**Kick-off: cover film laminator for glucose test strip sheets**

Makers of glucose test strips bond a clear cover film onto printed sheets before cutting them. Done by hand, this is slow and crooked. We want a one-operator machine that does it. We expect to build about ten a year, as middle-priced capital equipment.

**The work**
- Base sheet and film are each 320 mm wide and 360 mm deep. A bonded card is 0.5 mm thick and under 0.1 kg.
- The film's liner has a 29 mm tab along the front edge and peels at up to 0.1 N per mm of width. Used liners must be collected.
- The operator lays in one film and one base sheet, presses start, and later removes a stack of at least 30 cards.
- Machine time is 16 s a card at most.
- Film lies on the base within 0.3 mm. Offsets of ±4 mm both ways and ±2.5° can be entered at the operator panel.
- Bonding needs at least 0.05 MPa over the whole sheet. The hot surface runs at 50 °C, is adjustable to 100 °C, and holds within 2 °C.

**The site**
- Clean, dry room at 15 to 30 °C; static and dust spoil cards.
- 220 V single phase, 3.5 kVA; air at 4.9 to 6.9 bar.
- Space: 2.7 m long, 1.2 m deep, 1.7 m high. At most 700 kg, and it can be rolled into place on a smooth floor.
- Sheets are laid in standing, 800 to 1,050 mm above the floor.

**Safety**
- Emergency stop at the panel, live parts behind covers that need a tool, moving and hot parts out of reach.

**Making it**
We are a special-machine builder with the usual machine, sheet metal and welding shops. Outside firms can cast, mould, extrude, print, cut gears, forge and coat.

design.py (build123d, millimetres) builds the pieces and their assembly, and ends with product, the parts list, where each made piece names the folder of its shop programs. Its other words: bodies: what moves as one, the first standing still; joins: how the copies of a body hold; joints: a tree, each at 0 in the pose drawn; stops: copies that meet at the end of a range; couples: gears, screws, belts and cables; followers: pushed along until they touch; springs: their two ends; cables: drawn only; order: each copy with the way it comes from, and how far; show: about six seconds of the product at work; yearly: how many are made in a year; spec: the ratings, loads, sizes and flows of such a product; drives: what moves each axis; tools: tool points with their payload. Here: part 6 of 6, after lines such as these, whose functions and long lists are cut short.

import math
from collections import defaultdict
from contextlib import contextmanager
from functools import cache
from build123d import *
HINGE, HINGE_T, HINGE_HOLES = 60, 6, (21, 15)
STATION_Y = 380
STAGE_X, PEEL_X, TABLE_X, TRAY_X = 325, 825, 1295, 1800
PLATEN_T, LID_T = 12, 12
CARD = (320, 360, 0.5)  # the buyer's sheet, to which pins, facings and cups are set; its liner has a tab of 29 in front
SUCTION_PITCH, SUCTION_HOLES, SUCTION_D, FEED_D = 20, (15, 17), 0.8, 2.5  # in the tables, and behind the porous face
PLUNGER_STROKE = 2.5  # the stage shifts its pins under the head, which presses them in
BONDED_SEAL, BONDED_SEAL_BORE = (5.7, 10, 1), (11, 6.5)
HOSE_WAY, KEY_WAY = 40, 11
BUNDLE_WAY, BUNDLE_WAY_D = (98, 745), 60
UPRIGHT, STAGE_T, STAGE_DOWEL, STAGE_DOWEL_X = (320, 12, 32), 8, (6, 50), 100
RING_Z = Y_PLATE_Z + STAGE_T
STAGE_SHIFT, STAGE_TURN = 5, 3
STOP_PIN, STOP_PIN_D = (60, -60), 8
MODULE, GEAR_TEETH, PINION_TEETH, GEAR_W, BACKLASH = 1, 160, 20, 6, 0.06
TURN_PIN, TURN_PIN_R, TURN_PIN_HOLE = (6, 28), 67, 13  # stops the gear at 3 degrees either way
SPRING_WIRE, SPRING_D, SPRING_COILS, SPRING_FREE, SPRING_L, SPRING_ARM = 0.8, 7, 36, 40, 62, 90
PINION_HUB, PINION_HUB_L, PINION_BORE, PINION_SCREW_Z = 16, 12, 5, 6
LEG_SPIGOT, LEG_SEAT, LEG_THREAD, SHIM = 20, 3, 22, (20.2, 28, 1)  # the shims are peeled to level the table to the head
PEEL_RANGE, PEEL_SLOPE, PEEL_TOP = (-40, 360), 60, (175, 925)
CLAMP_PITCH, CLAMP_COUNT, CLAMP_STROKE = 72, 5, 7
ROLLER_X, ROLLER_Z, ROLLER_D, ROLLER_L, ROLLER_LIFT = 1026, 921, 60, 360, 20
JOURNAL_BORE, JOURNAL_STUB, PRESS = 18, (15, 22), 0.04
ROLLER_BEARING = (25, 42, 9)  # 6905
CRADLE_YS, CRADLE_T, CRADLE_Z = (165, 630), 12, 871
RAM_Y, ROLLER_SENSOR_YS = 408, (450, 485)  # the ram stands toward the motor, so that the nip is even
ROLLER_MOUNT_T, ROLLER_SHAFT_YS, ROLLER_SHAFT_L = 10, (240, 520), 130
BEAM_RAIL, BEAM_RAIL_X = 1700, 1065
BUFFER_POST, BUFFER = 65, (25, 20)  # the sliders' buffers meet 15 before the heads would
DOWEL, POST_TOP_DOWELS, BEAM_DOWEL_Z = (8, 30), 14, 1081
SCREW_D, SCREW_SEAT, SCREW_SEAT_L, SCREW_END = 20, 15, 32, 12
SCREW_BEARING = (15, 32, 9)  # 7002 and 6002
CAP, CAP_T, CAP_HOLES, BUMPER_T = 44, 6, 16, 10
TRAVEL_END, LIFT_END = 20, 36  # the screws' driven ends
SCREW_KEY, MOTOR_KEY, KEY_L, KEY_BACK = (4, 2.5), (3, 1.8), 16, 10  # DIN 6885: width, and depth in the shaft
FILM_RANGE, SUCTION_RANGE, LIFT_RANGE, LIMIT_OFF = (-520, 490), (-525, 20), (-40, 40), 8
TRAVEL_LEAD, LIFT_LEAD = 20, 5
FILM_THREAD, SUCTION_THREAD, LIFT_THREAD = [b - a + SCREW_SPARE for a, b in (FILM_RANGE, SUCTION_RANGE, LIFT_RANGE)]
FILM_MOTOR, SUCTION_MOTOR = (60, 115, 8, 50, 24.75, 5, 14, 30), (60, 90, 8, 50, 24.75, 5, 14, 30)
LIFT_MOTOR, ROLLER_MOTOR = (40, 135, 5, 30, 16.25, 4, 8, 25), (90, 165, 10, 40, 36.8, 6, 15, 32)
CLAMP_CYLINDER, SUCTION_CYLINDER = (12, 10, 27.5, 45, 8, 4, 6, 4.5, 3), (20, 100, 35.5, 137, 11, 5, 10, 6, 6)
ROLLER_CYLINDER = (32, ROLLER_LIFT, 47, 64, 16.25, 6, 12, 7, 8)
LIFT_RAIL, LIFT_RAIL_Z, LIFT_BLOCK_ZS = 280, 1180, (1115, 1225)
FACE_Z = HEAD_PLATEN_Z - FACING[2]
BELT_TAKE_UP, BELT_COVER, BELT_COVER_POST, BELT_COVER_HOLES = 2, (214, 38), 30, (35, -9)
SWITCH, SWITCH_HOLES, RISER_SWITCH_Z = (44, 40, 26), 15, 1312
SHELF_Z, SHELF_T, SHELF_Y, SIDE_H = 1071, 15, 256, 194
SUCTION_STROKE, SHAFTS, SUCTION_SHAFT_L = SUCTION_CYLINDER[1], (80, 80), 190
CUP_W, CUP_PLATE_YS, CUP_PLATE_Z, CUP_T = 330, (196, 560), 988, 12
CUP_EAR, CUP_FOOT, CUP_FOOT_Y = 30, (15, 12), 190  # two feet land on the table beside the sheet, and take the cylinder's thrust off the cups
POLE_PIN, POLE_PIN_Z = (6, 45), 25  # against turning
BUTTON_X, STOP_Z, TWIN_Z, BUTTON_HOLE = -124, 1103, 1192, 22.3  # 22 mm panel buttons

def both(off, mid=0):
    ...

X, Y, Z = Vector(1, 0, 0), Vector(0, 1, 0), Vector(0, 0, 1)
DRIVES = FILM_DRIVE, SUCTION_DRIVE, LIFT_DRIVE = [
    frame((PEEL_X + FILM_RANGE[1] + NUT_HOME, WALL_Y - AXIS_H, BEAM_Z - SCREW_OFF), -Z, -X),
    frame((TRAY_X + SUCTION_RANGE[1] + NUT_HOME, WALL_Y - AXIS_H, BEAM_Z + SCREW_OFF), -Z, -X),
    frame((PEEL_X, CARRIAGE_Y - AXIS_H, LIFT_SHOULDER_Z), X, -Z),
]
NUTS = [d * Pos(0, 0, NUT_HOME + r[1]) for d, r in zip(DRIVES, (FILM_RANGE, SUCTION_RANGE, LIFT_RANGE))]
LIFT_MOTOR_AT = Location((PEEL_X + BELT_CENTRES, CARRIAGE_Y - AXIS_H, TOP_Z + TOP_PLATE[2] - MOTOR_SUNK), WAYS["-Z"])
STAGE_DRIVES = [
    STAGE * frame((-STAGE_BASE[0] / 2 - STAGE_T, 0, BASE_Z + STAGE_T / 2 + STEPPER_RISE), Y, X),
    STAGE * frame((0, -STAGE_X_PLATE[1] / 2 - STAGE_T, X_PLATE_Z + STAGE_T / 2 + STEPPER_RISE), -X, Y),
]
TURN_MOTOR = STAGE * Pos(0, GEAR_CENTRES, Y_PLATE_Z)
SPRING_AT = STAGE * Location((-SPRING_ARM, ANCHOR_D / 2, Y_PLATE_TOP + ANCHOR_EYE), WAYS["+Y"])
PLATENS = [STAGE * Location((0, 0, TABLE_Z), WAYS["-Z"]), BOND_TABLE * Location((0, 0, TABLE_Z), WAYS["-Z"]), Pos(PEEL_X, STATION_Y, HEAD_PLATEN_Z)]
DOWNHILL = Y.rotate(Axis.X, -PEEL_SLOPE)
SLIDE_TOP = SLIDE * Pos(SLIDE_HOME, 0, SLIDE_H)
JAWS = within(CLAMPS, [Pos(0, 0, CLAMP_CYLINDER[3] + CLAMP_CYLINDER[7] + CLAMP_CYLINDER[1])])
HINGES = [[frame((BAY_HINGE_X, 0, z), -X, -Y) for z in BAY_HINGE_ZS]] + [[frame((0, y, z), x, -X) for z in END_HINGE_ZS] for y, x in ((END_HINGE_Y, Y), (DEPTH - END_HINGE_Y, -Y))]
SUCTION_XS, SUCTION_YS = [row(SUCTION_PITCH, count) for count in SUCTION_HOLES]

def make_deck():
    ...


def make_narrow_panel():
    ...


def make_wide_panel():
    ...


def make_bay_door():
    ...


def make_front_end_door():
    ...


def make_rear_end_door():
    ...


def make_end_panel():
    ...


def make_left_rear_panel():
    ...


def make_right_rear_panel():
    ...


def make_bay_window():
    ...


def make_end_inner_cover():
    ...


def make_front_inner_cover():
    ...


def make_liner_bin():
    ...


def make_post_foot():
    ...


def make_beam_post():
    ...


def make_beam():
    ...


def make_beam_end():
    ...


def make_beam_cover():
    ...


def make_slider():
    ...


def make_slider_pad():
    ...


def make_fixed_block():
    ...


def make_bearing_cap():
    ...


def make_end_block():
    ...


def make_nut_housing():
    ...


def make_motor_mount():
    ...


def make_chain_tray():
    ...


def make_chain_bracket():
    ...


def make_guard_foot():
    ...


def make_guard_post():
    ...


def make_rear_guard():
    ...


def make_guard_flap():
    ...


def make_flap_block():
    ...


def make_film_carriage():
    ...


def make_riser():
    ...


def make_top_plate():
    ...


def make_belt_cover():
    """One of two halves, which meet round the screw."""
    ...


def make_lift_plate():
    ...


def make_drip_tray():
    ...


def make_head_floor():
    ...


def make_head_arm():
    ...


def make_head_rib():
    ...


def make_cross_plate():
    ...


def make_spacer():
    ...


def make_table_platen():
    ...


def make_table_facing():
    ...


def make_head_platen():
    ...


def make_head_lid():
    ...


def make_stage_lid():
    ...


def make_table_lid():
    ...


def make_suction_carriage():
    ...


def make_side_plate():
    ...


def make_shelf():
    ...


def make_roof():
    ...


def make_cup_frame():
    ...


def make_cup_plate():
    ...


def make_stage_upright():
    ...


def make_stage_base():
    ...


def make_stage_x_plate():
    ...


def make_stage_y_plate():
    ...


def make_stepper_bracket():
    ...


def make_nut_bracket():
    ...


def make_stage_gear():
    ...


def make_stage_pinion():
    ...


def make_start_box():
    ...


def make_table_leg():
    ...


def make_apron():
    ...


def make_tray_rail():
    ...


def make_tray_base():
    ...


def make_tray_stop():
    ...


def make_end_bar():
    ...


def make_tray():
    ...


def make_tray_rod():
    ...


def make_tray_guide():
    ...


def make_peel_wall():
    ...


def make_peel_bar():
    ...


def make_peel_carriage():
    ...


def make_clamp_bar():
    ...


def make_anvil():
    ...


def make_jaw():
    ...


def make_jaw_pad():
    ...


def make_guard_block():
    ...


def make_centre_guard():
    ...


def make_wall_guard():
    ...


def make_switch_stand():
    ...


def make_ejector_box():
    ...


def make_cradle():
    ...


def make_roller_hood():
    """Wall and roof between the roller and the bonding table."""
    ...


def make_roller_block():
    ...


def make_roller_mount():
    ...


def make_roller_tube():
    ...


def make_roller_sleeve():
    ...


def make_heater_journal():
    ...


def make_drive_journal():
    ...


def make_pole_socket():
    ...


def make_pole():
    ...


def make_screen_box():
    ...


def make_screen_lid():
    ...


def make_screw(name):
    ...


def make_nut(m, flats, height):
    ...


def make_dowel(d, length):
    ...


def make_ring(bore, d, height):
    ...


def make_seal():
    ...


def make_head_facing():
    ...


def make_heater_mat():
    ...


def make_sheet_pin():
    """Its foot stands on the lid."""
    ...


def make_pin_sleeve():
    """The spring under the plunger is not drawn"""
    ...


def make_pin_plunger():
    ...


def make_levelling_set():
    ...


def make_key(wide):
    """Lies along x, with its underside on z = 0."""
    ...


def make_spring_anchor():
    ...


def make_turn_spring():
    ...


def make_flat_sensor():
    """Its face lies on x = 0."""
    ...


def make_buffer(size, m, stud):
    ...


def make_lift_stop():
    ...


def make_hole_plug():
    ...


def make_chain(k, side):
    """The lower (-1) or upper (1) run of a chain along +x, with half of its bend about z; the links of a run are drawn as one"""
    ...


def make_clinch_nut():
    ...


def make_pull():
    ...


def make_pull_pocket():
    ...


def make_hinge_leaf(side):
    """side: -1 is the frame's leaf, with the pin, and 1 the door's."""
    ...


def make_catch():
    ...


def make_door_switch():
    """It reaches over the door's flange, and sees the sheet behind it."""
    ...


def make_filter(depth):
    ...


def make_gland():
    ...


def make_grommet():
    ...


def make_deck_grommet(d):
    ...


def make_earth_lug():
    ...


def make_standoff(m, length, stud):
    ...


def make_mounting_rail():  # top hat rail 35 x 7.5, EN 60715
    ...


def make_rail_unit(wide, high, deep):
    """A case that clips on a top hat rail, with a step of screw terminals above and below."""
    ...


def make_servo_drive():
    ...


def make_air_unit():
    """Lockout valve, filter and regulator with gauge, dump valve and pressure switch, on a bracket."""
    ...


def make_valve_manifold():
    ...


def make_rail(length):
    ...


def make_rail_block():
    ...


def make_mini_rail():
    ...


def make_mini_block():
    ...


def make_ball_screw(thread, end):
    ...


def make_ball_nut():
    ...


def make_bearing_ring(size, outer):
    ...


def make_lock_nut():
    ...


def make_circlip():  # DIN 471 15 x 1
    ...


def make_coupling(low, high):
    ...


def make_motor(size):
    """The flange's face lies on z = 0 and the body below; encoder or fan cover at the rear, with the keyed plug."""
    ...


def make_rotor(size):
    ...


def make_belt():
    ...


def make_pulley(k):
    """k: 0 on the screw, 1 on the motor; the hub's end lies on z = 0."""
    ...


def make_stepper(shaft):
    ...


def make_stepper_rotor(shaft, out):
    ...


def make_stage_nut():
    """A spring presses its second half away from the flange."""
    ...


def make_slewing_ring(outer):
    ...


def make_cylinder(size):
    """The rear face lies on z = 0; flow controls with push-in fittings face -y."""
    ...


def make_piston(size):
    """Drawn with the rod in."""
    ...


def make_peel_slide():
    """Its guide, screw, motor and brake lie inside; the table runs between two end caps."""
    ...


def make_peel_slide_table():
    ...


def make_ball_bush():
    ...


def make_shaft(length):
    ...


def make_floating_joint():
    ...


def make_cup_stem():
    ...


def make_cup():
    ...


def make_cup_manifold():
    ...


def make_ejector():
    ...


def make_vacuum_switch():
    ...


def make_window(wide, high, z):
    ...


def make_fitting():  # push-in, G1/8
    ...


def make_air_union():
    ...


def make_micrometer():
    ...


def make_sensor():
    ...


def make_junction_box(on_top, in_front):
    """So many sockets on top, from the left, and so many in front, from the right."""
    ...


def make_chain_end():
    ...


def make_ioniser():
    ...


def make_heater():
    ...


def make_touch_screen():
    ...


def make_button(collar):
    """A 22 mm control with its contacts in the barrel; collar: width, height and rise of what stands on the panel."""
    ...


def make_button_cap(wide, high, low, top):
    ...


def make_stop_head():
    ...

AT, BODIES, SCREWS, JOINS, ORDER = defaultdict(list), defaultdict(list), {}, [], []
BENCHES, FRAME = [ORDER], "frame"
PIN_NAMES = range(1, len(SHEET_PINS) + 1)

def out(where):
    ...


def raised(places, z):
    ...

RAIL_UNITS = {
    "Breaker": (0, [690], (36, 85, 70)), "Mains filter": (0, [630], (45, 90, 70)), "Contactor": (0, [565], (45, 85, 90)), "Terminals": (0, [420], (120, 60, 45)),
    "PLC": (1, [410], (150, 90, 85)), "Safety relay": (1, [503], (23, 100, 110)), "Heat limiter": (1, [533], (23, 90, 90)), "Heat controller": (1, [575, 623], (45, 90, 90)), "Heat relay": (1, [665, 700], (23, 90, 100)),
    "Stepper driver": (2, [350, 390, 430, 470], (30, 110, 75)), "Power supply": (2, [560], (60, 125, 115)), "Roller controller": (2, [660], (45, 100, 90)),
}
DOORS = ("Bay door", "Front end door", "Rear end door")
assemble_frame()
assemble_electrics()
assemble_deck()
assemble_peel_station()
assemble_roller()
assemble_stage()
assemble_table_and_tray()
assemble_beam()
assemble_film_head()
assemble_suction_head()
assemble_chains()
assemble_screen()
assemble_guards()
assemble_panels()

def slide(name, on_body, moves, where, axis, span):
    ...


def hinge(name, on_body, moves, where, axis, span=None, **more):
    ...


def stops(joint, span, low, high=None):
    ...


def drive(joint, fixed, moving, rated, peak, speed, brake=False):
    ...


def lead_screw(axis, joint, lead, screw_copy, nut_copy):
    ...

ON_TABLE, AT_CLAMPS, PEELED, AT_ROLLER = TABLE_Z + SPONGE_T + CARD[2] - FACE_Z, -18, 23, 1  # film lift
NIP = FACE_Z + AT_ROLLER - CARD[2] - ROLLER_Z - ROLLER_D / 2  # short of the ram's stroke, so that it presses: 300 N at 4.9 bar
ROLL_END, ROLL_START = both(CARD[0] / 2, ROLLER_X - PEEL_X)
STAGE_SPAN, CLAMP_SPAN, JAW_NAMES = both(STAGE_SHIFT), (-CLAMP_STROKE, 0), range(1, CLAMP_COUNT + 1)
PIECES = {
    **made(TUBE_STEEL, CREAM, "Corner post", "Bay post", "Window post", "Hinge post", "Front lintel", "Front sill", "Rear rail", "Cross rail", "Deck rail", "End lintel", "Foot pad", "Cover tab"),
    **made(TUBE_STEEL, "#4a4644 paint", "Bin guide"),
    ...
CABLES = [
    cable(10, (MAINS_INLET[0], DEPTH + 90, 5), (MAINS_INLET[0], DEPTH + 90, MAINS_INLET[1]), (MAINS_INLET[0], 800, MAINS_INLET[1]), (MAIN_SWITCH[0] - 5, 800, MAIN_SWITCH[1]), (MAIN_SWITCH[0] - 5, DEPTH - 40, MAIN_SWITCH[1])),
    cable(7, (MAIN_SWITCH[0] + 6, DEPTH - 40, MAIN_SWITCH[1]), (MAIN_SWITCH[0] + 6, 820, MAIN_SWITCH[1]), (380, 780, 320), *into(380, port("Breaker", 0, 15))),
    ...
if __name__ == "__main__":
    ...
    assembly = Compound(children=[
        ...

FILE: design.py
        *[where * make_mounting_rail() for where in AT["Mounting rail"]],  # Mounting rail
        *[where * make_screw("Mounting rail screw") for where in AT["Mounting rail screw"]],  # Mounting rail screw
        *[where * make_rail_unit(*RAIL_UNITS["Breaker"][2]) for where in AT["Breaker"]],  # Breaker
        *[where * make_rail_unit(*RAIL_UNITS["Mains filter"][2]) for where in AT["Mains filter"]],  # Mains filter
        *[where * make_rail_unit(*RAIL_UNITS["Contactor"][2]) for where in AT["Contactor"]],  # Contactor
        *[where * make_rail_unit(*RAIL_UNITS["Terminals"][2]) for where in AT["Terminals"]],  # Terminals
        *[where * make_rail_unit(*RAIL_UNITS["PLC"][2]) for where in AT["PLC"]],  # PLC
        *[where * make_rail_unit(*RAIL_UNITS["Safety relay"][2]) for where in AT["Safety relay"]],  # Safety relay
        *[where * make_rail_unit(*RAIL_UNITS["Heat limiter"][2]) for where in AT["Heat limiter"]],  # Heat limiter
        *[where * make_rail_unit(*RAIL_UNITS["Heat controller"][2]) for where in AT["Heat controller"]],  # Heat controller
        *[where * make_rail_unit(*RAIL_UNITS["Heat relay"][2]) for where in AT["Heat relay"]],  # Heat relay
        *[where * make_rail_unit(*RAIL_UNITS["Stepper driver"][2]) for where in AT["Stepper driver"]],  # Stepper driver
        *[where * make_rail_unit(*RAIL_UNITS["Power supply"][2]) for where in AT["Power supply"]],  # Power supply
        *[where * make_rail_unit(*RAIL_UNITS["Roller controller"][2]) for where in AT["Roller controller"]],  # Roller controller
        *[where * make_servo_drive() for where in AT["Servo drive"]],  # Servo drive
        *[where * make_screw("Servo drive screw") for where in AT["Servo drive screw"]],  # Servo drive screw
        *[where * make_ring(5.3, 10, 0.6) for where in AT["Earth washer"]],  # Earth washer
        *[where * make_earth_lug() for where in AT["Earth lug"]],  # Earth lug
        *[where * make_screw("Earth screw") for where in AT["Earth screw"]],  # Earth screw
        *[where * make_screw("Back plate screw") for where in AT["Back plate screw"]],  # Back plate screw
        *[where * make_air_unit() for where in AT["Air unit"]],  # Air unit
        *[where * make_screw("Air unit screw") for where in AT["Air unit screw"]],  # Air unit screw
        *[where * make_valve_manifold() for where in AT["Valve manifold"]],  # Valve manifold
        *[where * make_screw("Manifold screw") for where in AT["Manifold screw"]],  # Manifold screw
        *[where * make_grommet() for where in AT["Grommet"]],  # Grommet
        *[where * make_liner_bin() for where in AT["Liner bin"]],  # Liner bin
        *[where * make_deck() for where in AT["Deck"]],  # Deck
        *[where * make_deck_grommet(BUNDLE_WAY_D) for where in AT["Deck grommet"]],  # Deck grommet
        *[where * make_deck_grommet(HOSE_WAY) for where in AT["Way grommet"]],  # Way grommet
        *[where * make_screw("Earth stud") for where in AT["Earth stud"]],  # Earth stud
        *[where * make_screw("Deck screw") for where in AT["Deck screw"]],  # Deck screw
        *[where * make_peel_wall() for where in AT["Peel wall"]],  # Peel wall
        *[where * make_peel_bar() for where in AT["Peel bar"]],  # Peel bar
        *[where * make_screw("Peel bar screw") for where in AT["Peel bar screw"]],  # Peel bar screw
        *[where * make_peel_slide() for where in AT["Peel slide"]],  # Peel slide
        *[where * make_peel_slide_table() for where in AT["Peel slide table"]],  # Peel slide table
        *[where * make_screw("Peel slide screw") for where in AT["Peel slide screw"]],  # Peel slide screw
        *[where * make_clamp_bar() for where in AT["Clamp bar"]],  # Clamp bar
        *[where * make_cylinder(CLAMP_CYLINDER) for where in AT["Clamp cylinder"]],  # Clamp cylinder
        *[where * make_piston(CLAMP_CYLINDER) for where in AT["Clamp cylinder piston"]],  # Clamp cylinder piston
        *[where * make_screw("Clamp screw") for where in AT["Clamp screw"]],  # Clamp screw
        *[where * make_anvil() for where in AT["Anvil"]],  # Anvil
        *[where * make_screw("Anvil screw") for where in AT["Anvil screw"]],  # Anvil screw
        *[where * make_jaw() for where in AT["Jaw"]],  # Jaw
        *[where * make_dowel(4, 24) for where in AT["Jaw pin"]],  # Jaw pin
        *[where * make_jaw_pad() for where in AT["Jaw pad"]],  # Jaw pad
        *[where * make_screw("Jaw screw") for where in AT["Jaw screw"]],  # Jaw screw
        *[where * make_peel_carriage() for where in AT["Peel carriage"]],  # Peel carriage
        *[where * make_screw("Clamp bar screw") for where in AT["Clamp bar screw"]],  # Clamp bar screw
        *[where * make_screw("Peel carriage screw") for where in AT["Peel carriage screw"]],  # Peel carriage screw
        *[where * make_wall_guard() for where in AT["Wall guard"]],  # Wall guard
        *[where * make_screw("Wall guard screw") for where in AT["Wall guard screw"]],  # Wall guard screw
        *[where * make_screw("Peel wall screw") for where in AT["Peel wall screw"]],  # Peel wall screw
        *[where * make_ioniser() for where in AT["Ioniser"]],  # Ioniser
        *[where * make_screw("Ioniser screw") for where in AT["Ioniser screw"]],  # Ioniser screw
        *[where * make_switch_stand() for where in AT["Switch stand"]],  # Switch stand
        *[where * make_vacuum_switch() for where in AT["Vacuum switch"]],  # Vacuum switch
        *[where * make_window(34, 18, SWITCH[2]) for where in AT["Switch display"]],  # Switch display
        *[where * make_screw("Switch screw") for where in AT["Switch screw"]],  # Switch screw
        *[where * make_screw("Stand screw") for where in AT["Stand screw"]],  # Stand screw
        *[where * make_ejector_box() for where in AT["Ejector box"]],  # Ejector box
        *[where * make_ejector() for where in AT["Ejector"]],  # Ejector
        *[where * make_screw("Box ejector screw") for where in AT["Box ejector screw"]],  # Box ejector screw
        *[where * make_ball_bush() for where in AT["Ball bush"]],  # Ball bush
        *[where * make_screw("Roller bush screw") for where in AT["Roller bush screw"]],  # Roller bush screw
        *[where * make_cylinder(ROLLER_CYLINDER) for where in AT["Roller cylinder"]],  # Roller cylinder
        *[where * make_piston(ROLLER_CYLINDER) for where in AT["Roller cylinder piston"]],  # Roller cylinder piston
        *[where * make_screw("Roller cylinder screw") for where in AT["Roller cylinder screw"]],  # Roller cylinder screw
        *[where * make_cradle() for where in AT["Cradle"]],  # Cradle
        *[where * make_shaft(ROLLER_SHAFT_L) for where in AT["Roller shaft"]],  # Roller shaft
        *[where * make_screw("Cradle shaft screw") for where in AT["Cradle shaft screw"]],  # Cradle shaft screw
        *[where * make_sensor() for where in AT["Roller sensor"]],  # Roller sensor
        *[where * make_roller_mount() for where in AT["Roller mount"]],  # Roller mount
        *[where * make_screw("Roller mount screw") for where in AT["Roller mount screw"]],  # Roller mount screw
        *[where * make_screw("Cradle rod screw") for where in AT["Cradle rod screw"]],  # Cradle rod screw
        *[where * make_roller_tube() for where in AT["Roller tube"]],  # Roller tube
        *[where * make_heater_journal() for where in AT["Heater journal"]],  # Heater journal
        *[where * make_drive_journal() for where in AT["Drive journal"]],  # Drive journal
        *[where * make_roller_sleeve() for where in AT["Roller sleeve"]],  # Roller sleeve
        *[where * make_bearing_ring(ROLLER_BEARING, True) for where in AT["Roller bearing outer ring"]],  # Roller bearing outer ring
        *[where * make_bearing_ring(ROLLER_BEARING, False) for where in AT["Roller bearing inner ring"]],  # Roller bearing inner ring
        *[where * make_roller_block() for where in AT["Roller block"]],  # Roller block
        *[where * make_coupling(JOURNAL_STUB[0], ROLLER_MOTOR[6]) for where in AT["Roller coupling"]],  # Roller coupling
        *[where * make_heater() for where in AT["Heater"]],  # Heater
        *[where * make_screw("Heater screw") for where in AT["Heater screw"]],  # Heater screw
        *[where * make_screw("Roller block screw") for where in AT["Roller block screw"]],  # Roller block screw

        *[where * make_rotor(ROLLER_MOTOR) for where in AT["Roller motor rotor"]],  # Roller motor rotor
        *[where * make_motor(ROLLER_MOTOR) for where in AT["Roller motor"]],  # Roller motor
        *[where * make_screw("Roller motor screw") for where in AT["Roller motor screw"]],  # Roller motor screw
        *[where * make_roller_hood() for where in AT["Roller hood"]],  # Roller hood
        *[where * make_screw("Hood screw") for where in AT["Hood screw"]],  # Hood screw
        *[where * make_dowel(*STAGE_DOWEL) for where in AT["Stage dowel"]],  # Stage dowel
        *[where * make_stage_upright() for where in AT["Stage upright"]],  # Stage upright
        *[where * make_stage_base() for where in AT["Stage base"]],  # Stage base
        *[where * make_mini_rail() for where in AT["Stage rail"]],  # Stage rail
        *[where * make_screw("Stage rail screw") for where in AT["Stage rail screw"]],  # Stage rail screw
        *[where * make_mini_block() for where in AT["Stage block"]],  # Stage block
        *[where * make_flat_sensor() for where in AT["Home sensor"]],  # Home sensor
        *[where * make_screw("Flat sensor screw") for where in AT["Flat sensor screw"]],  # Flat sensor screw
        *[where * make_stepper_rotor(8, 70) for where in AT["Stage stepper rotor"]],  # Stage stepper rotor
        *[where * make_stepper(8) for where in AT["Stage stepper"]],  # Stage stepper
        *[where * make_stepper_bracket() for where in AT["Stepper bracket"]],  # Stepper bracket
        *[where * make_screw("Stepper screw") for where in AT["Stepper screw"]],  # Stepper screw
        *[where * make_nut_bracket() for where in AT["Nut bracket"]],  # Nut bracket
        *[where * make_stage_nut() for where in AT["Stage nut"]],  # Stage nut
        *[where * make_screw("Stage nut screw") for where in AT["Stage nut screw"]],  # Stage nut screw
        *[where * make_screw("Stepper bracket screw") for where in AT["Stepper bracket screw"]],  # Stepper bracket screw
        *[where * make_stage_x_plate() for where in AT["Stage X plate"]],  # Stage X plate
        *[where * make_screw("X block screw") for where in AT["X block screw"]],  # X block screw
        *[where * make_screw("X nut bracket screw") for where in AT["X nut bracket screw"]],  # X nut bracket screw
        *[where * make_dowel(STOP_PIN_D, 30) for where in AT["Stop pin"]],  # Stop pin
        *[where * make_stage_y_plate() for where in AT["Stage Y plate"]],  # Stage Y plate
        *[where * make_stepper(PINION_BORE) for where in AT["Turn stepper"]],  # Turn stepper
        *[where * make_stepper_rotor(PINION_BORE, 24) for where in AT["Turn stepper rotor"]],  # Turn stepper rotor
        *[where * make_screw("Turn motor screw") for where in AT["Turn motor screw"]],  # Turn motor screw
        *[where * make_stage_pinion() for where in AT["Stage pinion"]],  # Stage pinion
        *[where * make_screw("Pinion screw") for where in AT["Pinion screw"]],  # Pinion screw
        *[where * make_screw("Y block screw") for where in AT["Y block screw"]],  # Y block screw
        *[where * make_screw("Y nut bracket screw") for where in AT["Y nut bracket screw"]],  # Y nut bracket screw
        *[where * make_dowel(*TURN_PIN) for where in AT["Turn pin"]],  # Turn pin
        *[where * make_spring_anchor() for where in AT["Spring anchor"]],  # Spring anchor
        *[where * make_slewing_ring(True) for where in AT["Slewing outer ring"]],  # Slewing outer ring
        *[where * make_slewing_ring(False) for where in AT["Slewing inner ring"]],  # Slewing inner ring
        *[where * make_screw("Ring screw") for where in AT["Ring screw"]],  # Ring screw
        *[where * make_stage_gear() for where in AT["Stage gear"]],  # Stage gear
        *[where * make_screw("Gear screw") for where in AT["Gear screw"]],  # Gear screw
        *[where * make_screw("Stage screw") for where in AT["Stage screw"]],  # Stage screw
        *[where * make_stage_lid() for where in AT["Stage lid"]],  # Stage lid
        *[where * make_fitting() for where in AT["Vacuum port"]],  # Vacuum port
        *[where * make_ring(*BONDED_SEAL) for where in AT["Bonded seal"]],  # Bonded seal
        *[where * make_screw("Stage lid screw") for where in AT["Stage lid screw"]],  # Stage lid screw
        *[where * make_turn_spring() for where in AT["Turn spring"]],  # Turn spring
        *[where * make_table_platen() for where in AT["Film table"]],  # Film table
        *[where * make_seal() for where in AT["Seal"]],  # Seal
        *[where * make_screw("Lid screw") for where in AT["Lid screw"]],  # Lid screw
        *[where * make_pin_sleeve() for where in AT["Pin sleeve"]],  # Pin sleeve
        *[where * make_pin_plunger() for where in AT["Pin plunger"]],  # Pin plunger
        *[where * make_table_facing() for where in AT["Film table facing"]],  # Film table facing
        *[where * make_start_box() for where in AT["Start box"]],  # Start box
        *[where * make_button((32, 32, 8)) for where in AT["Start button"]],  # Start button
        *[where * make_button_cap(24, 24, 8, 11) for where in AT["Start cap"]],  # Start cap
        *[where * make_ring(22, 28, 5) for where in AT["Button nut"]],  # Button nut
        *[where * make_screw("Start box screw") for where in AT["Start box screw"]],  # Start box screw
        *[where * make_table_leg() for where in AT["Table leg"]],  # Table leg
        *[where * make_ring(*SHIM) for where in AT["Leg shim"]],  # Leg shim
        *[where * make_apron() for where in AT["Apron"]],  # Apron
        *[where * make_table_platen() for where in AT["Bonding table"]],  # Bonding table
        *[where * make_table_lid() for where in AT["Table lid"]],  # Table lid
        *[where * make_screw("Table leg screw") for where in AT["Table leg screw"]],  # Table leg screw
        *[where * make_screw("Table lid screw") for where in AT["Table lid screw"]],  # Table lid screw
        *[where * make_sheet_pin() for where in AT["Sheet pin"]],  # Sheet pin
        *[where * make_table_facing() for where in AT["Bonding table facing"]],  # Bonding table facing
        *[where * make_tray_rail() for where in AT["Tray rail"]],  # Tray rail
        *[where * make_screw("Tray rail screw") for where in AT["Tray rail screw"]],  # Tray rail screw
        *[where * make_tray_base() for where in AT["Tray base"]],  # Tray base
        *[where * make_tray_stop() for where in AT["Tray stop"]],  # Tray stop
        *[where * make_screw("Tray base screw") for where in AT["Tray base screw"]],  # Tray base screw
        *[where * make_end_bar() for where in AT["End bar"]],  # End bar
        *[where * make_screw("End bar screw") for where in AT["End bar screw"]],  # End bar screw
        *[where * make_spacer() for where in AT["Spacer"]],  # Spacer
        *[where * make_tray() for where in AT["Tray"]],  # Tray
        *[where * make_tray_rod() for where in AT["Tray rod"]],  # Tray rod
        *[where * make_screw("Rod screw") for where in AT["Rod screw"]],  # Rod screw
        *[where * make_tray_guide() for where in AT["Tray guide"]],  # Tray guide
        *[where * make_screw("Tray guide screw") for where in AT["Tray guide screw"]],  # Tray guide screw
        *[where * make_screw("Tray screw") for where in AT["Tray screw"]],  # Tray screw
        *[where * make_dowel(*DOWEL) for where in AT["Post dowel"]],  # Post dowel
        *[where * make_post_foot() for where in AT["Post foot"]],  # Post foot
        *[where * make_dowel(*DOWEL) for where in AT["Foot dowel"]],  # Foot dowel
        *[where * make_beam_post() for where in AT["Beam post"]],  # Beam post
        *[where * make_screw("Post screw") for where in AT["Post screw"]],  # Post screw
        *[where * make_screw("Post foot screw") for where in AT["Post foot screw"]],  # Post foot screw
        *[where * make_beam() for where in AT["Beam"]],  # Beam
        *[where * make_dowel(*DOWEL) for where in AT["Beam dowel"]],  # Beam dowel
        *[where * make_rail(BEAM_RAIL) for where in AT["Beam rail"]],  # Beam rail
        *[where * make_screw("Beam rail screw") for where in AT["Beam rail screw"]],  # Beam rail screw
        *[where * make_rail_block() for where in AT["Rail block"]],  # Rail block
        *[where * make_ball_screw(FILM_THREAD, TRAVEL_END) for where in AT["Film ball screw"]],  # Film ball screw
        *[where * make_ball_nut() for where in AT["Film ball nut"]],  # Film ball nut
        *[where * make_nut_housing() for where in AT["Nut housing"]],  # Nut housing
        *[where * make_screw("Nut screw") for where in AT["Nut screw"]],  # Nut screw
        *[where * make_fixed_block() for where in AT["Fixed block"]],  # Fixed block
        *[where * make_bearing_ring(SCREW_BEARING, True) for where in AT["Thrust bearing outer ring"]],  # Thrust bearing outer ring
        *[where * make_bearing_ring(SCREW_BEARING, False) for where in AT["Thrust bearing inner ring"]],  # Thrust bearing inner ring
        *[where * make_bearing_cap() for where in AT["Bearing cap"]],  # Bearing cap
        *[where * make_screw("Cap screw") for where in AT["Cap screw"]],  # Cap screw
        *[where * make_ring(22, 36, BUMPER_T) for where in AT["Bumper"]],  # Bumper
        *[where * make_lock_nut() for where in AT["Lock nut"]],  # Lock nut
        *[where * make_end_block() for where in AT["End block"]],  # End block
        *[where * make_bearing_ring(SCREW_BEARING, True) for where in AT["End bearing outer ring"]],  # End bearing outer ring
        *[where * make_bearing_ring(SCREW_BEARING, False) for where in AT["End bearing inner ring"]],  # End bearing inner ring
        *[where * make_circlip() for where in AT["Circlip"]],  # Circlip
        *[where * make_screw("Block bolt") for where in AT["Block bolt"]],  # Block bolt
        *[where * make_coupling(FILM_MOTOR[6], SCREW_END) for where in AT["Coupling"]],  # Coupling
        *[where * make_motor_mount() for where in AT["Motor mount"]],  # Motor mount
        *[where * make_rotor(FILM_MOTOR) for where in AT["Film servo rotor"]],  # Film servo rotor
        *[where * make_motor(FILM_MOTOR) for where in AT["Film servo"]],  # Film servo
        *[where * make_screw("Servo screw") for where in AT["Servo screw"]],  # Servo screw
        *[where * make_screw("Mount screw") for where in AT["Mount screw"]],  # Mount screw
        *[where * make_sensor() for where in AT["Axis sensor"]],  # Axis sensor
        *[where * make_slider() for where in AT["Slider"]],  # Slider
        *[where * make_standoff(6, BUFFER_POST, 12) for where in AT["Buffer post"]],  # Buffer post
        *[where * make_buffer(BUFFER, 6, 10) for where in AT["Head buffer"]],  # Head buffer
        *[where * make_screw("Slider block screw") for where in AT["Slider block screw"]],  # Slider block screw
        *[where * make_screw("Slider nut screw") for where in AT["Slider nut screw"]],  # Slider nut screw
        *[where * make_ball_screw(SUCTION_THREAD, TRAVEL_END) for where in AT["Suction ball screw"]],  # Suction ball screw
        *[where * make_ball_nut() for where in AT["Suction ball nut"]],  # Suction ball nut
        *[where * make_rotor(SUCTION_MOTOR) for where in AT["Suction servo rotor"]],  # Suction servo rotor
        *[where * make_motor(SUCTION_MOTOR) for where in AT["Suction servo"]],  # Suction servo
        *[where * make_beam_end() for where in AT["Beam end"]],  # Beam end
        *[where * make_screw("Beam end screw") for where in AT["Beam end screw"]],  # Beam end screw
        *[where * make_beam_cover() for where in AT["Beam cover"]],  # Beam cover
        *[where * make_screw("Cover screw") for where in AT["Cover screw"]],  # Cover screw
        *[where * make_junction_box(6, 0) for where in AT["Junction box"]],  # Junction box
        *[where * make_screw("Beam junction screw") for where in AT["Beam junction screw"]],  # Beam junction screw
        *[where * make_screw("Beam screw") for where in AT["Beam screw"]],  # Beam screw
        *[where * make_chain_tray() for where in AT["Chain tray"]],  # Chain tray
        *[where * make_screw("Chain tray screw") for where in AT["Chain tray screw"]],  # Chain tray screw
        *[where * make_chain_end() for where in AT["Chain end"]],  # Chain end
        *[where * make_screw("Chain end bolt") for where in AT["Chain end bolt"]],  # Chain end bolt
        *[where * make_slider_pad() for where in AT["Slider pad"]],  # Slider pad
        *[where * make_film_carriage() for where in AT["Film carriage"]],  # Film carriage
        *[where * make_riser() for where in AT["Riser"]],  # Riser
        *[where * make_screw("Riser screw") for where in AT["Riser screw"]],  # Riser screw
        *[where * make_rail(LIFT_RAIL) for where in AT["Lift rail"]],  # Lift rail
        *[where * make_screw("Lift rail screw") for where in AT["Lift rail screw"]],  # Lift rail screw
        *[where * make_ball_screw(LIFT_THREAD, LIFT_END) for where in AT["Lift ball screw"]],  # Lift ball screw
        *[where * make_ball_nut() for where in AT["Lift ball nut"]],  # Lift ball nut
        *[where * make_drip_tray() for where in AT["Drip tray"]],  # Drip tray
        *[where * make_screw("Drip tray screw") for where in AT["Drip tray screw"]],  # Drip tray screw
        *[where * make_key(SCREW_KEY[0]) for where in AT["Screw key"]],  # Screw key
        *[where * make_pulley(0) for where in AT["Screw pulley"]],  # Screw pulley
        *[where * make_screw("Pulley screw") for where in AT["Pulley screw"]],  # Pulley screw
        *[where * make_top_plate() for where in AT["Top plate"]],  # Top plate
        *[where * make_rotor(LIFT_MOTOR) for where in AT["Lift servo rotor"]],  # Lift servo rotor
        *[where * make_motor(LIFT_MOTOR) for where in AT["Lift servo"]],  # Lift servo
        *[where * make_key(MOTOR_KEY[0]) for where in AT["Motor key"]],  # Motor key
        *[where * make_pulley(1) for where in AT["Motor pulley"]],  # Motor pulley
        *[where * make_screw("Lift servo screw") for where in AT["Lift servo screw"]],  # Lift servo screw
        *[where * make_nut(4, 7, 3.2) for where in AT["Small nut"]],  # Small nut
        *[where * make_screw("Film ejector screw") for where in AT["Film ejector screw"]],  # Film ejector screw
        *[where * make_air_union() for where in AT["Air union"]],  # Air union
        *[where * make_standoff(4, BELT_COVER_POST, 6) for where in AT["Cover post"]],  # Cover post
        *[where * make_screw("Top plate screw") for where in AT["Top plate screw"]],  # Top plate screw
        *[where * make_belt() for where in AT["Belt"]],  # Belt
        *[where * make_belt_cover() for where in AT["Belt cover"]],  # Belt cover
        *[where * make_screw("Belt cover screw") for where in AT["Belt cover screw"]],  # Belt cover screw
        *[where * make_lift_plate() for where in AT["Lift plate"]],  # Lift plate
        *[where * make_head_rib() for where in AT["Head rib"]],  # Head rib
        *[where * make_screw("Rib screw") for where in AT["Rib screw"]],  # Rib screw
        *[where * make_head_floor() for where in AT["Head floor"]],  # Head floor
        *[where * make_screw("Floor screw") for where in AT["Floor screw"]],  # Floor screw
        *[where * make_screw("Lift block screw") for where in AT["Lift block screw"]],  # Lift block screw
        *[where * make_screw("Lift nut screw") for where in AT["Lift nut screw"]],  # Lift nut screw
        *[where * make_head_arm() for where in AT["Head arm"]],  # Head arm
        *[where * make_cross_plate() for where in AT["Cross plate"]],  # Cross plate
        *[where * make_micrometer() for where in AT["Micrometer head"]],  # Micrometer head
        *[where * make_levelling_set() for where in AT["Levelling set"]],  # Levelling set
        *[where * make_head_platen() for where in AT["Head platen"]],  # Head platen
        *[where * make_head_lid() for where in AT["Head lid"]],  # Head lid
        *[where * make_head_facing() for where in AT["Head facing"]],  # Head facing
        *[where * make_heater_mat() for where in AT["Heater mat"]],  # Heater mat
        *[where * make_screw("Hanger screw") for where in AT["Hanger screw"]],  # Hanger screw
        *[where * make_screw("Carriage screw") for where in AT["Carriage screw"]],  # Carriage screw
        *[where * make_chain_bracket() for where in AT["Chain bracket"]],  # Chain bracket
        *[where * make_screw("Chain end screw") for where in AT["Chain end screw"]],  # Chain end screw
        *[where * make_screw("Chain bracket screw") for where in AT["Chain bracket screw"]],  # Chain bracket screw
        *[where * make_shelf() for where in AT["Shelf"]],  # Shelf
        *[where * make_screw("Shelf bush screw") for where in AT["Shelf bush screw"]],  # Shelf bush screw
        *[where * make_lift_stop() for where in AT["Lift stop"]],  # Lift stop
        *[where * make_cylinder(SUCTION_CYLINDER) for where in AT["Suction cylinder"]],  # Suction cylinder
        *[where * make_piston(SUCTION_CYLINDER) for where in AT["Suction cylinder piston"]],  # Suction cylinder piston
        *[where * make_screw("Suction cylinder screw") for where in AT["Suction cylinder screw"]],  # Suction cylinder screw
        *[where * make_screw("Shelf ejector screw") for where in AT["Shelf ejector screw"]],  # Shelf ejector screw
        *[where * make_screw("Shelf plate screw") for where in AT["Shelf plate screw"]],  # Shelf plate screw
        *[where * make_side_plate() for where in AT["Side plate"]],  # Side plate
        *[where * make_screw("Shelf screw") for where in AT["Shelf screw"]],  # Shelf screw
        *[where * make_suction_carriage() for where in AT["Suction carriage"]],  # Suction carriage
        *[where * make_screw("Side plate screw") for where in AT["Side plate screw"]],  # Side plate screw
        *[where * make_roof() for where in AT["Roof"]],  # Roof
        *[where * make_screw("Roof screw") for where in AT["Roof screw"]],  # Roof screw
        *[where * make_junction_box(2, 6) for where in AT["Head valve block"]],  # Head valve block
        *[where * make_screw("Roof junction screw") for where in AT["Roof junction screw"]],  # Roof junction screw
        *[where * make_flat_sensor() for where in AT["Gap sensor"]],  # Gap sensor
        *[where * make_floating_joint() for where in AT["Floating joint"]],  # Floating joint
        *[where * make_cup_frame() for where in AT["Cup frame"]],  # Cup frame
        *[where * make_shaft(SUCTION_SHAFT_L) for where in AT["Suction shaft"]],  # Suction shaft
        *[where * make_screw("Shaft screw") for where in AT["Shaft screw"]],  # Shaft screw
        *[where * make_cup_manifold() for where in AT["Cup manifold"]],  # Cup manifold
        *[where * make_screw("Cup manifold screw") for where in AT["Cup manifold screw"]],  # Cup manifold screw
        *[where * make_cup_plate() for where in AT["Cup plate"]],  # Cup plate
        *[where * make_screw("Cup plate screw") for where in AT["Cup plate screw"]],  # Cup plate screw
        *[where * make_cup_stem() for where in AT["Cup stem"]],  # Cup stem
        *[where * make_cup() for where in AT["Cup"]],  # Cup
        *[where * make_buffer(CUP_FOOT, 4, 10) for where in AT["Cup foot"]],  # Cup foot
        *[where * make_screw("Joint screw") for where in AT["Joint screw"]],  # Joint screw
        *[where * make_chain(0, -1) for where in AT["Lower film chain"]],  # Lower film chain
        *[where * make_chain(0, 1) for where in AT["Upper film chain"]],  # Upper film chain
        *[where * make_chain(1, -1) for where in AT["Lower suction chain"]],  # Lower suction chain
        *[where * make_chain(1, 1) for where in AT["Upper suction chain"]],  # Upper suction chain
        *[where * make_pole_socket() for where in AT["Pole socket"]],  # Pole socket
        *[where * make_screw("Socket screw") for where in AT["Socket screw"]],  # Socket screw
        *[where * make_screen_box() for where in AT["Screen box"]],  # Screen box
        *[where * make_hole_plug() for where in AT["Hole plug"]],  # Hole plug
        *[where * make_screw("Socket bolt") for where in AT["Socket bolt"]],  # Socket bolt
        *[where * make_pole() for where in AT["Pole"]],  # Pole
        *[where * make_ring(3.6, *POLE_PIN) for where in AT["Pole pin"]],  # Pole pin
        *[where * make_screw("Pole screw") for where in AT["Pole screw"]],  # Pole screw
        *[where * make_gland() for where in AT["Gland"]],  # Gland
        *[where * make_nut(20, 24, 6) for where in AT["Gland nut"]],  # Gland nut
        *[where * make_screen_lid() for where in AT["Screen lid"]],  # Screen lid
        *[where * make_clinch_nut() for where in AT["Clinch nut"]],  # Clinch nut
        *[where * make_touch_screen() for where in AT["Touch screen"]],  # Touch screen
        *[where * make_window(120, 92, 5) for where in AT["Screen glass"]],  # Screen glass
        *[where * make_screw("Touch screen screw") for where in AT["Touch screen screw"]],  # Touch screen screw
        *[where * make_ring(BUTTON_HOLE, 60, 1) for where in AT["Stop plate"]],  # Stop plate
        *[where * make_button((30, 30, 11)) for where in AT["Stop button"]],  # Stop button
        *[where * make_stop_head() for where in AT["Stop head"]],  # Stop head
        *[where * make_button((30, 54, 8)) for where in AT["Twin button"]],  # Twin button
        *[where * make_button_cap(20, 14, 8, 11) for where in AT["On cap"]],  # On cap
        *[where * make_button_cap(24, 14, 8, 10) for where in AT["Lamp cap"]],  # Lamp cap
        *[where * make_button_cap(20, 14, 8, 11) for where in AT["Off cap"]],  # Off cap
        *[where * make_screw("Screen lid screw") for where in AT["Screen lid screw"]],  # Screen lid screw
        *[where * make_bay_window() for where in AT["Bay window"]],  # Bay window
        *[where * make_screw("Window screw") for where in AT["Window screw"]],  # Window screw
        *[where * make_guard_block() for where in AT["Guard block"]],  # Guard block
        *[where * make_screw("Guard block screw") for where in AT["Guard block screw"]],  # Guard block screw
        *[where * make_centre_guard() for where in AT["Centre guard"]],  # Centre guard
        *[where * make_screw("Centre guard screw") for where in AT["Centre guard screw"]],  # Centre guard screw
        *[where * make_rear_guard() for where in AT["Rear guard"]],  # Rear guard
        *[where * make_guard_post() for where in AT["Guard post"]],  # Guard post
        *[where * make_screw("Rear guard screw") for where in AT["Rear guard screw"]],  # Rear guard screw
        *[where * make_guard_foot() for where in AT["Guard foot"]],  # Guard foot
        *[where * make_screw("Guard post screw") for where in AT["Guard post screw"]],  # Guard post screw
        *[where * make_flap_block() for where in AT["Flap block"]],  # Flap block
        *[where * make_screw("Flap screw") for where in AT["Flap screw"]],  # Flap screw
        *[where * make_guard_flap() for where in AT["Guard flap"]],  # Guard flap
        *[where * make_screw("Guard foot screw") for where in AT["Guard foot screw"]],  # Guard foot screw
        *[where * make_left_rear_panel() for where in AT["Left rear panel"]],  # Left rear panel
        *[where * make_filter(60) for where in AT["Filter fan"]],  # Filter fan
        *[where * make_filter(14) for where in AT["Outlet filter"]],  # Outlet filter
        *[where * make_screw("Fan screw") for where in AT["Fan screw"]],  # Fan screw
        *[where * make_button((48, 48, 10)) for where in AT["Main switch"]],  # Main switch
        *[where * make_button_cap(40, 12, 10, 30) for where in AT["Main switch knob"]],  # Main switch knob
        *[where * make_right_rear_panel() for where in AT["Right rear panel"]],  # Right rear panel
        *[where * make_screw("Rear panel screw") for where in AT["Rear panel screw"]],  # Rear panel screw
        *[where * make_end_panel() for where in AT["End panel"]],  # End panel
        *[where * make_screw("End panel screw") for where in AT["End panel screw"]],  # End panel screw
        *[where * make_catch() for where in AT["Catch"]],  # Catch
        *[where * make_screw("Catch screw") for where in AT["Catch screw"]],  # Catch screw
        *[where * make_door_switch() for where in AT["Door switch"]],  # Door switch
        *[where * make_screw("Door switch screw") for where in AT["Door switch screw"]],  # Door switch screw
        *[where * make_end_inner_cover() for where in AT["End inner cover"]],  # End inner cover
        *[where * make_front_inner_cover() for where in AT["Front inner cover"]],  # Front inner cover
        *[where * make_screw("Inner cover screw") for where in AT["Inner cover screw"]],  # Inner cover screw
        *[where * make_screw("Panel pin") for where in AT["Panel pin"]],  # Panel pin
        *[where * make_narrow_panel() for where in AT["Narrow panel"]],  # Narrow panel
        *[where * make_pull() for where in AT["Pull"]],  # Pull
        *[where * make_pull_pocket() for where in AT["Pull pocket"]],  # Pull pocket
        *[where * make_wide_panel() for where in AT["Wide panel"]],  # Wide panel
        *[where * make_bay_door() for where in AT["Bay door"]],  # Bay door
        *[where * make_hinge_leaf(-1) for where in AT["Hinge leaf"]],  # Hinge leaf
        *[where * make_hinge_leaf(1) for where in AT["Door leaf"]],  # Door leaf
        *[where * make_screw("Door hinge screw") for where in AT["Door hinge screw"]],  # Door hinge screw
        *[where * make_screw("Post hinge screw") for where in AT["Post hinge screw"]],  # Post hinge screw
        *[where * make_front_end_door() for where in AT["Front end door"]],  # Front end door
        *[where * make_rear_end_door() for where in AT["Rear end door"]],  # Rear end door
    ])

product = {
    "name": "Cover film laminator for glucose test strip sheets",
    "yearly": 10,
    "pieces": PIECES,
    "bodies": dict(BODIES),
    "joins": JOINS,
    "joints": [
        slide("film travel", FRAME, "film carriage", NUTS[0].position, X, FILM_RANGE),
        hinge("film screw", FRAME, "film screw", FILM_DRIVE.position, X),
        slide("film lift", "film carriage", "film platen", NUTS[2].position, Z, LIFT_RANGE),
        hinge("lift screw", "film carriage", "lift screw", LIFT_DRIVE.position, Z),
        hinge("lift rotor", "film carriage", "lift rotor", LIFT_MOTOR_AT.position, Z),
        slide("suction travel", FRAME, "suction carriage", NUTS[1].position, X, SUCTION_RANGE),
        hinge("suction screw", FRAME, "suction screw", SUCTION_DRIVE.position, X),
        slide("suction lift", "suction carriage", "cup plate", (TRAY_X, STATION_Y, SHELF_Z), Z, (-SUCTION_STROKE, 0)),
        slide("stage x", FRAME, "stage x", STAGE_DRIVES[0].position, X, STAGE_SPAN),
        hinge("stage x screw", FRAME, "stage x screw", STAGE_DRIVES[0].position, X),
        slide("stage y", "stage x", "stage y", STAGE_DRIVES[1].position, Y, STAGE_SPAN),
        hinge("stage y screw", "stage x", "stage y screw", STAGE_DRIVES[1].position, Y),
        hinge("stage turn", "stage y", "stage table", (STAGE_X, STATION_Y, RING_Z), Z, both(STAGE_TURN)),
        hinge("pinion", "stage y", "pinion", TURN_MOTOR.position, Z),
        *[slide(f"sheet pin {k}", "stage table", f"sheet pin {k}", AT["Pin plunger"][k - 1].position, Z, (-PLUNGER_STROKE, 0)) for k in PIN_NAMES],
        slide("peel travel", FRAME, "peel carriage", SLIDE_TOP.position, DOWNHILL, PEEL_RANGE),
        *[slide(f"clamp {k}", "peel carriage", f"jaw {k}", JAWS[k - 1].position, Z, CLAMP_SPAN) for k in JAW_NAMES],
        slide("roller lift", FRAME, "cradle", (ROLLER_X, RAM_Y, CRADLE_Z), Z, (0, ROLLER_LIFT)),
        hinge("roller turn", "cradle", "roller", (ROLLER_X, STATION_Y, ROLLER_Z), Y),
        *[hinge(name.lower(), FRAME, name.lower(), raised(leaves, HINGE_T)[0].position, out(leaves[0] * Rot(90, 0, 0)), (0, 180), holds_by="hand") for name, leaves in zip(DOORS, HINGES)],
    ],
    "stops": [
        *stops("film travel", FILM_RANGE, ("Film ball nut-1", "Bumper-2"), ("Film ball nut-1", "Bumper-1")),
        *stops("suction travel", SUCTION_RANGE, ("Suction ball nut-1", "Bumper-4"), ("Suction ball nut-1", "Bumper-3")),
        *stops("film lift", LIFT_RANGE, ("Lift ball nut-1", "Bumper-6"), ("Lift ball nut-1", "Bumper-5")),
        *stops("suction lift", (-SUCTION_STROKE, 0), ("Suction cylinder piston-1", "Suction cylinder-1")),
        *stops("stage x", STAGE_SPAN, ("Stop pin-1", "Stage base-1")),
        *stops("stage y", STAGE_SPAN, ("Stop pin-2", "Stage X plate-1")),
        *stops("stage turn", both(STAGE_TURN), ("Stage gear-1", "Turn pin-1")),
        *[s for k in PIN_NAMES for s in stops(f"sheet pin {k}", (-PLUNGER_STROKE, 0), (f"Pin plunger-{k}", f"Pin sleeve-{k}"))],
        *stops("peel travel", PEEL_RANGE, ("Peel slide table-1", "Peel slide-1")),
        *[s for k in JAW_NAMES for s in stops(f"clamp {k}", CLAMP_SPAN, (f"Jaw pad-{2 * k}", f"Anvil-{k}"), (f"Clamp cylinder piston-{k}", f"Clamp cylinder-{k}"))],
        *stops("roller lift", (0, ROLLER_LIFT), ("Roller cylinder piston-1", "Roller cylinder-1")),
        *[s for k, name in enumerate(DOORS) for s in stops(name.lower(), (0, 180), (name + "-1", f"Catch-{7 + k}"), (f"Door leaf-{2 * k + 1}", f"Hinge leaf-{2 * k + 1}"))],
    ],
    "couples": [
        lead_screw("film", "film travel", TRAVEL_LEAD, "Film ball screw-1", "Film ball nut-1"),
        lead_screw("suction", "suction travel", TRAVEL_LEAD, "Suction ball screw-1", "Suction ball nut-1"),
        lead_screw("lift", "film lift", LIFT_LEAD, "Lift ball screw-1", "Lift ball nut-1"),
        {"follows": "lift rotor", "drive": "lift screw", "between": ["Motor pulley-1", "Screw pulley-1"], "belt": "Belt-1"},
        lead_screw("stage x", "stage x", 1, "Stage stepper rotor-1", "Stage nut-1"),
        lead_screw("stage y", "stage y", 1, "Stage stepper rotor-2", "Stage nut-2"),
        {"follows": "pinion", "drive": "stage turn", "ratio": -GEAR_TEETH / PINION_TEETH, "between": ["Stage pinion-1", "Stage gear-1"]},
    ],
    "followers": [{"joint": f"sheet pin {k}", "between": [f"Pin plunger-{k}", "Head facing-1"], "toward": 1} for k in PIN_NAMES],
    "springs": [{"copy": "Turn spring-1", "from": ["stage table", list(SPRING_AT.position)], "to": ["stage y", list(raised([SPRING_AT], SPRING_L)[0].position)]}],
    "drives": [
        drive("film travel", "Film servo-1", "Film servo rotor-1", 360, 1080, 500),
        drive("film lift", "Lift servo-1", "Lift servo rotor-1", 450, 1350, 200, brake=True),
        drive("suction travel", "Suction servo-1", "Suction servo rotor-1", 180, 540, 500),
        drive("suction lift", "Suction cylinder-1", "Suction cylinder piston-1", 141, 141, 200),  # cylinders at 6 bar
        drive("stage x", "Stage stepper-1", "Stage stepper rotor-1", 120, 180, 10),
        drive("stage y", "Stage stepper-2", "Stage stepper rotor-2", 120, 180, 10),
        drive("stage turn", "Turn stepper-1", "Turn stepper rotor-1", 1.9, 1.9, 3),
        drive("peel travel", "Peel slide-1", "Peel slide table-1", 74, 120, 300, brake=True),
        *[drive(f"clamp {k}", f"Clamp cylinder-{k}", f"Clamp cylinder piston-{k}", 51, 51, 35) for k in JAW_NAMES],
        drive("roller lift", "Roller cylinder-1", "Roller cylinder piston-1", 480, 480, 50),
        drive("roller turn", "Roller motor-1", "Roller motor rotor-1", 5, 6, 288),
    ],
    "tools": [
        {"on": "Head facing-1", "at": [PEEL_X, STATION_Y, FACE_Z], "payload_kg": 0.1},
        {"on": "Cup plate-1", "at": [TRAY_X, STATION_Y, CUP_PLATE_Z + CUP_T - 25], "payload_kg": 0.1},
    ],
    "cables": CABLES,
    "order": ORDER,
    "show": [
        {"move": {"film travel": STAGE_X - PEEL_X, "stage x": 3, "stage y": -3, "stage turn": 2}, "seconds": 0.5},
        {"move": {"film lift": ON_TABLE}, "seconds": 0.2},
        {"move": {"film lift": AT_CLAMPS + PEEL_RANGE[0] * DOWNHILL.Z}, "seconds": 0.2},
        {"move": {"film travel": 0, "stage x": 0, "stage y": 0, "stage turn": 0, "peel travel": PEEL_RANGE[0]}, "seconds": 0.5},
        {"move": {"film lift": AT_CLAMPS, "peel travel": 0}, "seconds": 0.2},  # both sink together, so the jaws slide level over the tab
        {"move": {f"clamp {k}": -CLAMP_STROKE for k in JAW_NAMES}, "seconds": 0.1},
        {"move": {"peel travel": PEEL_RANGE[1], "film lift": PEELED}, "seconds": 0.6},
        {"move": {"film travel": TABLE_X - PEEL_X, **{f"clamp {k}": 0 for k in JAW_NAMES}}, "seconds": 0.5},
        {"move": {"film lift": ON_TABLE}, "seconds": 0.2},
        {"move": {"film lift": AT_ROLLER}, "seconds": 0.2},
        {"move": {"film travel": ROLL_START}, "seconds": 0.15},
        {"move": {"roller lift": NIP}, "seconds": 0.15},
        {"move": {"film travel": ROLL_END, "roller turn": -math.degrees(2 * CARD[0] / ROLLER_D), "peel travel": 0}, "seconds": 1.1},
        {"move": {"film travel": TABLE_X - PEEL_X, "roller lift": 0}, "seconds": 0.45},
        {"move": {"film lift": ON_TABLE}, "seconds": 0.15},
        {"move": {"film lift": 0}, "seconds": 0.15},
        {"move": {"film travel": 0, "suction travel": TABLE_X - TRAY_X}, "seconds": 0.5},
        {"move": {"suction lift": -40}, "seconds": 0.15},  # until its feet stand on the table
        {"move": {"suction lift": 0}, "seconds": 0.15},
        {"move": {"suction travel": 0}, "seconds": 0.5},
        {"move": {"suction lift": -SUCTION_STROKE}, "seconds": 0.25},
    ],
    "spec": {
        "grams": 610000, "volts": 220, "watts": 3500, "hot": {"Heater-1": 800, "Heater mat-1": 120},  # the cartridge's sheath while warming up; the roller reaches 100
        "flows": [{"of": "air", "bar": 0.8, "in": list((where * Pos(SUCTION_XS[8], SUCTION_YS[9], 1)).position), "out": list((where * Pos(0, 0, PLATEN_T + LID_T + 10)).position), "bore": SUCTION_D} for where in PLATENS],
    },
}
